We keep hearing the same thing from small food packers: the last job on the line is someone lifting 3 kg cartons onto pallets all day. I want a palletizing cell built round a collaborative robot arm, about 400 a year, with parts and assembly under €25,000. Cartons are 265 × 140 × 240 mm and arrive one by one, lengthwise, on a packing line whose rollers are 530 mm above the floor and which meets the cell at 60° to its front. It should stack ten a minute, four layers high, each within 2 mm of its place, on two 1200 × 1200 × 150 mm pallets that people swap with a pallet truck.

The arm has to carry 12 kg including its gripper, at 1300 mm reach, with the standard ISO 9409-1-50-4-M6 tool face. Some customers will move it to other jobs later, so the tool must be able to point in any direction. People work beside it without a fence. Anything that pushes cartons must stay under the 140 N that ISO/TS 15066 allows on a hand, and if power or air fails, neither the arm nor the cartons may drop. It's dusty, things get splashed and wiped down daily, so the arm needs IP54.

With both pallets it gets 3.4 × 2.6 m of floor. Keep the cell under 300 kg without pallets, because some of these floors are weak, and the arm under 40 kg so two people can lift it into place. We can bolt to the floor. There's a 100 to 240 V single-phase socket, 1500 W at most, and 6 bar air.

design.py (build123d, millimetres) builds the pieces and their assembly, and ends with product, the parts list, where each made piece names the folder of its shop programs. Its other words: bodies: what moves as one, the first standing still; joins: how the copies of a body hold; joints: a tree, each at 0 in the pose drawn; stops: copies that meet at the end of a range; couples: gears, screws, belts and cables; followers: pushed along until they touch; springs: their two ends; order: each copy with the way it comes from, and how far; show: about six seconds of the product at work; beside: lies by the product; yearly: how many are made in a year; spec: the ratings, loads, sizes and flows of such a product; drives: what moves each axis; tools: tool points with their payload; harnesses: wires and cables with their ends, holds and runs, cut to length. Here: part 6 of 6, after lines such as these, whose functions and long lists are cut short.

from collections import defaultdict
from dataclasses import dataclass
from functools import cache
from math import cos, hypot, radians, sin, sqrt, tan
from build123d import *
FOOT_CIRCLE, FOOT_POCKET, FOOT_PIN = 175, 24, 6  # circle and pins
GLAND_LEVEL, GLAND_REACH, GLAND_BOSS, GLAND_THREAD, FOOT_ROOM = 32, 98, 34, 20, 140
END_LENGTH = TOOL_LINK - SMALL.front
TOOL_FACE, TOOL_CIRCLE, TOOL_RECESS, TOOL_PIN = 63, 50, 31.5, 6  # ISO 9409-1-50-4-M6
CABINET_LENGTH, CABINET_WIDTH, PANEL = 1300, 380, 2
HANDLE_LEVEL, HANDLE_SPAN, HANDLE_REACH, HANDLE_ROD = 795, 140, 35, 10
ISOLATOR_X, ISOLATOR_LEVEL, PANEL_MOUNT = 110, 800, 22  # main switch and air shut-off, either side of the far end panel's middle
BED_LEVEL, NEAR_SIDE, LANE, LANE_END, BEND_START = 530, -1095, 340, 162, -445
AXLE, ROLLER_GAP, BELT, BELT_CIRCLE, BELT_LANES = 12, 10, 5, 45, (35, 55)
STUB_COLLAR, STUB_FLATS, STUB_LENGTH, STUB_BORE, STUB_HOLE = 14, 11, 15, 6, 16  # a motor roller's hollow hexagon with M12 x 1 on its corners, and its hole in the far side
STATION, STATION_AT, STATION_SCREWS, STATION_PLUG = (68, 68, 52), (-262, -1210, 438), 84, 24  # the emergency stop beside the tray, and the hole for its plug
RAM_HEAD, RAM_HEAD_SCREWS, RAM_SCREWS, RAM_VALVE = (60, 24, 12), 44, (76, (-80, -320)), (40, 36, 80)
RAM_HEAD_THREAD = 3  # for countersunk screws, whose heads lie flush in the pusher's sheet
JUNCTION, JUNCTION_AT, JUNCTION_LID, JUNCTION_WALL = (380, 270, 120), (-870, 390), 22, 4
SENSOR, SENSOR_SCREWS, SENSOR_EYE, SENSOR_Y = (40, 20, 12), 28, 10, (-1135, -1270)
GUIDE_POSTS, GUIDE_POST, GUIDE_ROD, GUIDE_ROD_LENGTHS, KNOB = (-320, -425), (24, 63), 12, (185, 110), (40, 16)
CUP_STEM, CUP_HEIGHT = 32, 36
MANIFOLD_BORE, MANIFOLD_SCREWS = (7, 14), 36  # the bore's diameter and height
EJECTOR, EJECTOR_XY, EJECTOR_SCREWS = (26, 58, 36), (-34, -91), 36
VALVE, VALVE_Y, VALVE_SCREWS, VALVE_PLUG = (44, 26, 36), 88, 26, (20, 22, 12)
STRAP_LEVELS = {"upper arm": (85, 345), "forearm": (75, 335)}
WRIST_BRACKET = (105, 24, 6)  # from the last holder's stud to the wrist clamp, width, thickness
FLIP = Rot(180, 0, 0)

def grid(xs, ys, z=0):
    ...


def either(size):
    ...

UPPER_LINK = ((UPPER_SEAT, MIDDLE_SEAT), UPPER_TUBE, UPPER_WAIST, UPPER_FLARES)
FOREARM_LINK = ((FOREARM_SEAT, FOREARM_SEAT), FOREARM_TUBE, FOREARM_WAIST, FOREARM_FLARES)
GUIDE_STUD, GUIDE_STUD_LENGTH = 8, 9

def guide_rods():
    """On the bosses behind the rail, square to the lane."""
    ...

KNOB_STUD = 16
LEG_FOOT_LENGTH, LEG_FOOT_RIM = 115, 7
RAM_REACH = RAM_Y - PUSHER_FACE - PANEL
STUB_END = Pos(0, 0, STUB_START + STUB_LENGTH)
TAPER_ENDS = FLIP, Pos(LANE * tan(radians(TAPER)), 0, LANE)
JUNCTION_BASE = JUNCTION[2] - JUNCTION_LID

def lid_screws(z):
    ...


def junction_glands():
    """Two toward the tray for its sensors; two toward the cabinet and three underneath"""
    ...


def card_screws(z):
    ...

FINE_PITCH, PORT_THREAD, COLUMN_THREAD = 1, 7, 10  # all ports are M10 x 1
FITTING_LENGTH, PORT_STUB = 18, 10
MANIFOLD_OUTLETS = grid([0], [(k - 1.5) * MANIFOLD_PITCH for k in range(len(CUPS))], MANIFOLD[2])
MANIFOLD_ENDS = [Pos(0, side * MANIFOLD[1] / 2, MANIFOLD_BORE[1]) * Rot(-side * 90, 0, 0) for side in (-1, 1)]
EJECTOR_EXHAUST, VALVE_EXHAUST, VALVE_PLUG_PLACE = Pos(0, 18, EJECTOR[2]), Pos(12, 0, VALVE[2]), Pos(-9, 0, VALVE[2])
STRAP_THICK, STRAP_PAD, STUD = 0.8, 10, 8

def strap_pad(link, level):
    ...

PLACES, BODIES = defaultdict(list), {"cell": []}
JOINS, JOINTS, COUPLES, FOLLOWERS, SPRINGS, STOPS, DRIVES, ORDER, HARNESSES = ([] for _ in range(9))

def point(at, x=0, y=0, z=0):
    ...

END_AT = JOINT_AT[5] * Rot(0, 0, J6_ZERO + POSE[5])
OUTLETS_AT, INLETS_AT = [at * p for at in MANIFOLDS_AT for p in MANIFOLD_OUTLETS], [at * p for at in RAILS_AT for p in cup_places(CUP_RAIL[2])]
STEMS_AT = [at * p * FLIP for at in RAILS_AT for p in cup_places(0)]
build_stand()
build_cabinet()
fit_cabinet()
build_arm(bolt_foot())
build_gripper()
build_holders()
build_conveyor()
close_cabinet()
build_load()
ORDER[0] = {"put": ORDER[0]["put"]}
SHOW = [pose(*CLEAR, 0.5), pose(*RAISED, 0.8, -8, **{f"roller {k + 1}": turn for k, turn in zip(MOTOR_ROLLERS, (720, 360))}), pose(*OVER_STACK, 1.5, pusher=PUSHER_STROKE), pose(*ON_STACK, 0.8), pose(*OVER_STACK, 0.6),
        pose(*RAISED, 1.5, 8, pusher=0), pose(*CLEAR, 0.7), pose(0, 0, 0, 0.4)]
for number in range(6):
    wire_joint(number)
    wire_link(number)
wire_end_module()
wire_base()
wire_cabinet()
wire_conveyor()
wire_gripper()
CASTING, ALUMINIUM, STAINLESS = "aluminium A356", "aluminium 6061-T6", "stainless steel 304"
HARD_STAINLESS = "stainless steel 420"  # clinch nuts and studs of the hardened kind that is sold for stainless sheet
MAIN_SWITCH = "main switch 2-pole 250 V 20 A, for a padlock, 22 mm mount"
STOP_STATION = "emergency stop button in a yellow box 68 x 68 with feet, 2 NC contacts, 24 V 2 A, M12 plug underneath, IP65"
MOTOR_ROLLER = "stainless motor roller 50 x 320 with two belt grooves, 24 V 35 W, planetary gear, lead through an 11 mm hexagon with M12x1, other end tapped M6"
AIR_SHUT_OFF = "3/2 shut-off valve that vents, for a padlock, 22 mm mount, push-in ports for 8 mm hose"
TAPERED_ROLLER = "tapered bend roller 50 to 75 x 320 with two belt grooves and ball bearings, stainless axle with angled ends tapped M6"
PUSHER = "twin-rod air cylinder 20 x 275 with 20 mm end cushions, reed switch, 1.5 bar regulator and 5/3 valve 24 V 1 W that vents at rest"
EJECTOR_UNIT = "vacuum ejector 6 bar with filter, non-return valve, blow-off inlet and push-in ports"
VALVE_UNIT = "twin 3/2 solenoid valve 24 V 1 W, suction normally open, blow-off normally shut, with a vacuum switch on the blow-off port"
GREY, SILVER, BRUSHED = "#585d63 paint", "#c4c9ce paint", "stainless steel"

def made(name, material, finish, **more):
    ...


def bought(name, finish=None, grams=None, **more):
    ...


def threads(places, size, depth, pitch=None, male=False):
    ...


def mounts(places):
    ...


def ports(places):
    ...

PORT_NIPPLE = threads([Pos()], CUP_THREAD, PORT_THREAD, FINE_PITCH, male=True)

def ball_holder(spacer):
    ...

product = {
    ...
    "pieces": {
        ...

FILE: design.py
        "Earth stud": bought("STUD M5x16", BRUSHED, material=HARD_STAINLESS),
        "Cord clamp": bought("cord clamp 8.5 with foot", "black plastic", 15, material="PA6"),
        "Panel screw M5x12, thread lock": bought("ISO7380 M5x12"),
        "Panel screw M5x16, thread lock": bought("ISO7380 M5x16"),
        "Pusher cylinder": bought(PUSHER, "aluminium", 1400),
        "Pusher rods": bought(PUSHER, "chrome", 580, threads=threads(grid(either(RAM_HEAD_SCREWS), [0], RAM_REACH), RAM_HEAD_THREAD, RAM_HEAD[2])),
        "Clinch nut": bought("CLINCH M5", BRUSHED, material=HARD_STAINLESS),
        "Panel screw M5x8": bought("ISO7380 M5x8"),
        "Panel screw M5x12": bought("ISO7380 M5x12"),
        "Panel screw M5x16": bought("ISO7380 M5x16"),
        "Handle": bought("bow handle 10 x 140, tapped M5", BRUSHED, 115, material=STAINLESS, threads=threads([p * FLIP for p in grid(either(HANDLE_SPAN), [0])], 5, 12)),
        "Grommet": bought("open grommet for an 80 mm hole", "black rubber", 25, material="rubber EPDM"),
        "Cable entry": bought("split cable entry frame with a sliding insert 32 and a gripping insert 11", "black plastic", 90, material="PA6-GF30"),
        "Touch panel": bought("7 inch touch panel 24 V 8 W, Ethernet", "black plastic", 700),
        "Stop button": bought("emergency stop button 22 mm, 2 NC contacts, 24 V 2 A", "#c0281e plastic", 30, threads=threads([Pos()], 22, 16, 1, male=True)),
        "Stop contacts": bought("emergency stop button 22 mm, 2 NC contacts, 24 V 2 A", "black plastic", 30, threads=threads([Pos(0, 0, -PANEL)], 22, 16, 1)),
        "Stop legend": bought("emergency stop legend disc 60 for a 22 mm button", "#f2c400 plastic", 3, material="PC"),
        "Stop station": bought(STOP_STATION, "#f2c400 plastic", 130, threads=threads([Pos(0, 0, STATION[2])], 22, 16, 1)),
        "Stop station button": bought(STOP_STATION, "#c0281e plastic", 30, threads=threads([Pos()], 22, 16, 1, male=True)),
        "Main switch handle": bought(MAIN_SWITCH, "#c0281e plastic", 40, threads=threads([Pos()], PANEL_MOUNT, 16, 1, male=True)),
        "Main switch": bought(MAIN_SWITCH, "black plastic", 110, threads=threads([Pos(0, 0, -PANEL)], PANEL_MOUNT, 16, 1)),
        "Air shut-off handle": bought(AIR_SHUT_OFF, "#c0281e plastic", 40, threads=threads([Pos()], PANEL_MOUNT, 16, 1, male=True)),
        "Air shut-off": bought(AIR_SHUT_OFF, "aluminium", 120, threads=threads([Pos(0, 0, -PANEL)], PANEL_MOUNT, 16, 1)),
        "Control box": bought("robot control box 100-240 V 1500 W with fuses, safety contactors, braking resistor, fan, 48 V and 24 V supplies", "dark grey paint", 13800),
        "Air regulator": bought("filter regulator 1/4 inch, 6 bar, with automatic drain, two outlets and push-in ports for 8 mm hose", "aluminium", 350),
        "Arm cable gland": bought("cable gland M20x1.5 for 7 to 13 mm, IP68", "black plastic", 11, material="PA6", threads=threads([Pos()], GLAND_THREAD, 8, 1.5, male=True)),
        "Box gland": bought("GLAND M12", "#dfe2e4 plastic"),
        "Foot pin": bought("ISO2338 6x20"),
        "Foot washer": bought("ISO7089 M10"),
        "Foot bolt, thread lock": bought("ISO4762 M10x35"),
        "Leg foot": bought("rigid bolt-down levelling foot 80, M12x80, with two fixing holes", "black plastic", 170, threads=threads([Pos(0, 0, LEG_FOOT_LENGTH)], 12, LEG_FOOT_LENGTH - 34, male=True)),
        "Roller axle": bought("stainless conveyor roller 50 x 320 with two belt grooves and ball bearings, axle tapped M6", BRUSHED, 290, threads=threads([FLIP, Pos(0, 0, LANE)], 6, 16)),
        "Roller tube": bought("stainless conveyor roller 50 x 320 with two belt grooves and ball bearings, axle tapped M6", BRUSHED, 620),
        "Motor roller axle": bought(MOTOR_ROLLER, BRUSHED, 290, threads=threads([FLIP], 6, 16) + threads([STUB_END], AXLE, STUB_LENGTH, FINE_PITCH, male=True)),
        "Motor roller tube": bought(MOTOR_ROLLER, BRUSHED, 1500),
        "Stub nut, thread lock": bought("ISO4035 M12x1"),
        "Tapered roller axle": bought(TAPERED_ROLLER, BRUSHED, 290, threads=threads(TAPER_ENDS, 6, 16)),
        "Tapered roller tube": bought(TAPERED_ROLLER, "#e3e5e4 plastic", 900),
        "Guide rail": bought("flared side guide 50 x 12, UHMW-PE on a steel core, tapped M8", "#2f8f5a plastic", 420, threads=threads(guide_rods(), GUIDE_STUD, GUIDE_STUD_LENGTH + 1)),
        "Guide rod": bought("side guide rod 12 x 185 with stud M8", BRUSHED, 170, material=STAINLESS, threads=threads([Pos()], GUIDE_STUD, GUIDE_STUD_LENGTH, male=True)),

        "Short guide rod": bought("side guide rod 12 x 110 with stud M8", BRUSHED, 100, material=STAINLESS, threads=threads([Pos()], GUIDE_STUD, GUIDE_STUD_LENGTH, male=True)),
        "Guide post": bought("side guide clamp head for a 12 mm rod, tapped M6 and M8", "black plastic", 35, threads=threads([FLIP], 6, 16) + threads([Pos(0, 0, GUIDE_POST[1])], GUIDE_STUD, 10)),
        "Star knob": bought("star knob 40 with screw M8x16", "black plastic", 28, threads=threads([Pos(0, 0, KNOB_STUD)], GUIDE_STUD, KNOB_STUD, male=True)),
        "Axle bolt, thread lock": bought("ISO4017 M6x16"),
        "Round belt": bought("round belt 5 x 265, polyurethane", "#3f8f7a rubber", 7, material="TPU"),
        "Lead-in belt": bought("round belt 5 x 295, polyurethane", "#3f8f7a rubber", 8, material="TPU"),
        "Outer bend belt": bought("round belt 5 x 320, polyurethane", "#3f8f7a rubber", 8, material="TPU"),
        "Inner bend belt": bought("round belt 5 x 320, polyurethane", "#3f8f7a rubber", 8, material="TPU"),
        "Junction box": bought("polycarbonate enclosure 380 x 270 x 120, IP66", "#d3d8db plastic", 1100, threads=threads(lid_screws(JUNCTION_BASE) + card_screws(14), 5, 11) + threads(junction_glands(), 12, JUNCTION_WALL, 1.5)),
        "Junction lid": bought("polycarbonate enclosure 380 x 270 x 120, IP66", "#d3d8db plastic", 550),
        "Roller card": bought("two-zone motor roller control card 24 V 5 A with four sensor inputs", "black plastic", 300),
        "Carton sensor": bought("diffuse photoelectric sensor 24 V PNP with lead", "black plastic", 20, threads=threads([p * FLIP for p in grid(either(SENSOR_SCREWS), [0])], 3, 8)),
        "Stop sensor": bought("diffuse photoelectric sensor 24 V PNP with lead at its end", "black plastic", 20, threads=threads([p * FLIP for p in grid(either(SENSOR_SCREWS), [0])], 3, 8)),
        "Sensor screw": bought("ISO10642 M3x8"),
        "Gripper pin": bought("ISO2338 6x12"),
        "Gripper bolt, thread lock": bought("ISO4762 M6x16"),
        "Ejector": bought(EJECTOR_UNIT, "#2c3032 plastic", 110, threads=mounts(grid([0], either(EJECTOR_SCREWS))) + ports([EJECTOR_EXHAUST])),
        "Ejector valve": bought(VALVE_UNIT, "black plastic", 130, threads=mounts(grid(either(VALVE_SCREWS), [0])) + ports([VALVE_EXHAUST])),
        "Silencer": bought("sintered brass silencer M10x1", "brass", 12, threads=PORT_NIPPLE),
        "Manifold": bought("distributor block M10x1 with four outlets and two end ports", "aluminium", 85, threads=mounts(grid([0], either(MANIFOLD_SCREWS))) + ports(MANIFOLD_OUTLETS + MANIFOLD_ENDS)),
        "Cup stem": bought("barbed suction cup stem M10x1 x 32 with sealing ring and a flow valve that shuts on an open cup", "chrome", 26, threads=PORT_NIPPLE),
        "Suction cup 60": bought("bellows suction cup 60, NBR", "black rubber", 24),
        "Suction cup 45": bought("bellows suction cup 45, NBR", "black rubber", 15),
        "Vacuum fitting": bought("push-in fitting M10x1 for 6 mm hose, with sealing ring", "chrome", 13, threads=PORT_NIPPLE),
        "Elbow fitting": bought("long swivel push-in elbow M10x1 for 8 mm hose, with sealing ring", "#5b7fc0 plastic", 15, threads=PORT_NIPPLE),
        "Manifold plug": bought("screw plug M10x1 with sealing ring", "chrome", 9, threads=PORT_NIPPLE),
        "Reserve clamp": bought("conduit clamp 25 with foot", "black plastic", 30, material="PA6"),
        "Wrist clamp": bought("conduit clamp 31 with foot", BRUSHED, 60),
        "Conduit clamp": bought("tilting conduit clamp 20 with foot", "black plastic", 25, material="PA6"),
        "Conduit holder": ball_holder(0), "Elbow holder": ball_holder(0), "Bracket holder": ball_holder(WRIST_BRACKET[2]),
        "Wrist bracket": made("Wrist bracket", ALUMINIUM, "aluminium"),
        "Strap upper arm 1": bought("stainless worm-drive hose clip, 22 wide, with a foot tapped M8", BRUSHED, 85, flexible=True, threads=threads([strap_pad(UPPER_LINK, STRAP_LEVELS["upper arm"][0])], STUD, STRAP_PAD - 1)),
        "Strap upper arm 2": bought("stainless worm-drive hose clip, 22 wide, with a foot tapped M8", BRUSHED, 85, flexible=True, threads=threads([strap_pad(UPPER_LINK, STRAP_LEVELS["upper arm"][1])], STUD, STRAP_PAD - 1)),
        "Strap forearm 1": bought("stainless worm-drive hose clip, 22 wide, with a foot tapped M8", BRUSHED, 70, flexible=True, threads=threads([strap_pad(FOREARM_LINK, STRAP_LEVELS["forearm"][0])], STUD, STRAP_PAD - 1)),
        "Strap forearm 2": bought("stainless worm-drive hose clip, 22 wide, with a foot tapped M8", BRUSHED, 70, flexible=True, threads=threads([strap_pad(FOREARM_LINK, STRAP_LEVELS["forearm"][1])], STUD, STRAP_PAD - 1)),
        "Carton": bought("filled carton 265 x 140 x 240", "#c8a96d paint", 3000, material="card", prop=True),
        "Pallet": bought("plastic pallet 1200 x 1200 x 150", "#1f6fc4 plastic", 14000, material="HDPE", prop=True),
    },
    "bodies": BODIES, "joins": JOINS, "joints": JOINTS, "couples": COUPLES, "followers": FOLLOWERS, "springs": SPRINGS, "stops": STOPS, "drives": DRIVES, "order": ORDER,
    "harnesses": HARNESSES,
    "beside": ["Pallet-2"],
    "tools": [{"on": "Tool flange-1", "at": point(END_AT, z=-END_LENGTH), "payload_kg": 12}],
    "show": SHOW,
    # The arm weighs 32.8 kg and its control box 13.8; the 212 kg of stand, cabinet, conveyor and gripper are an estimate.
    # IP54 is the arm's; the control box stands in a cabinet that is not sealed
    "spec": {"grams": 258600, "volts": 230, "watts": 1500, "ip": 54, "mates": [["Tool flange-1", f"PCD {TOOL_CIRCLE}"], ["Foot-1", f"PCD {FOOT_CIRCLE}"]],
             "flows": [{"of": "air", "bar": -0.7, "in": point(stem, z=CUP_STEM + CUP_HEIGHT / 2), "out": point(inlet, z=FITTING_LENGTH - 2), "bore": 4.5} for stem, inlet in list(zip(STEMS_AT, INLETS_AT))[::7]]},
}
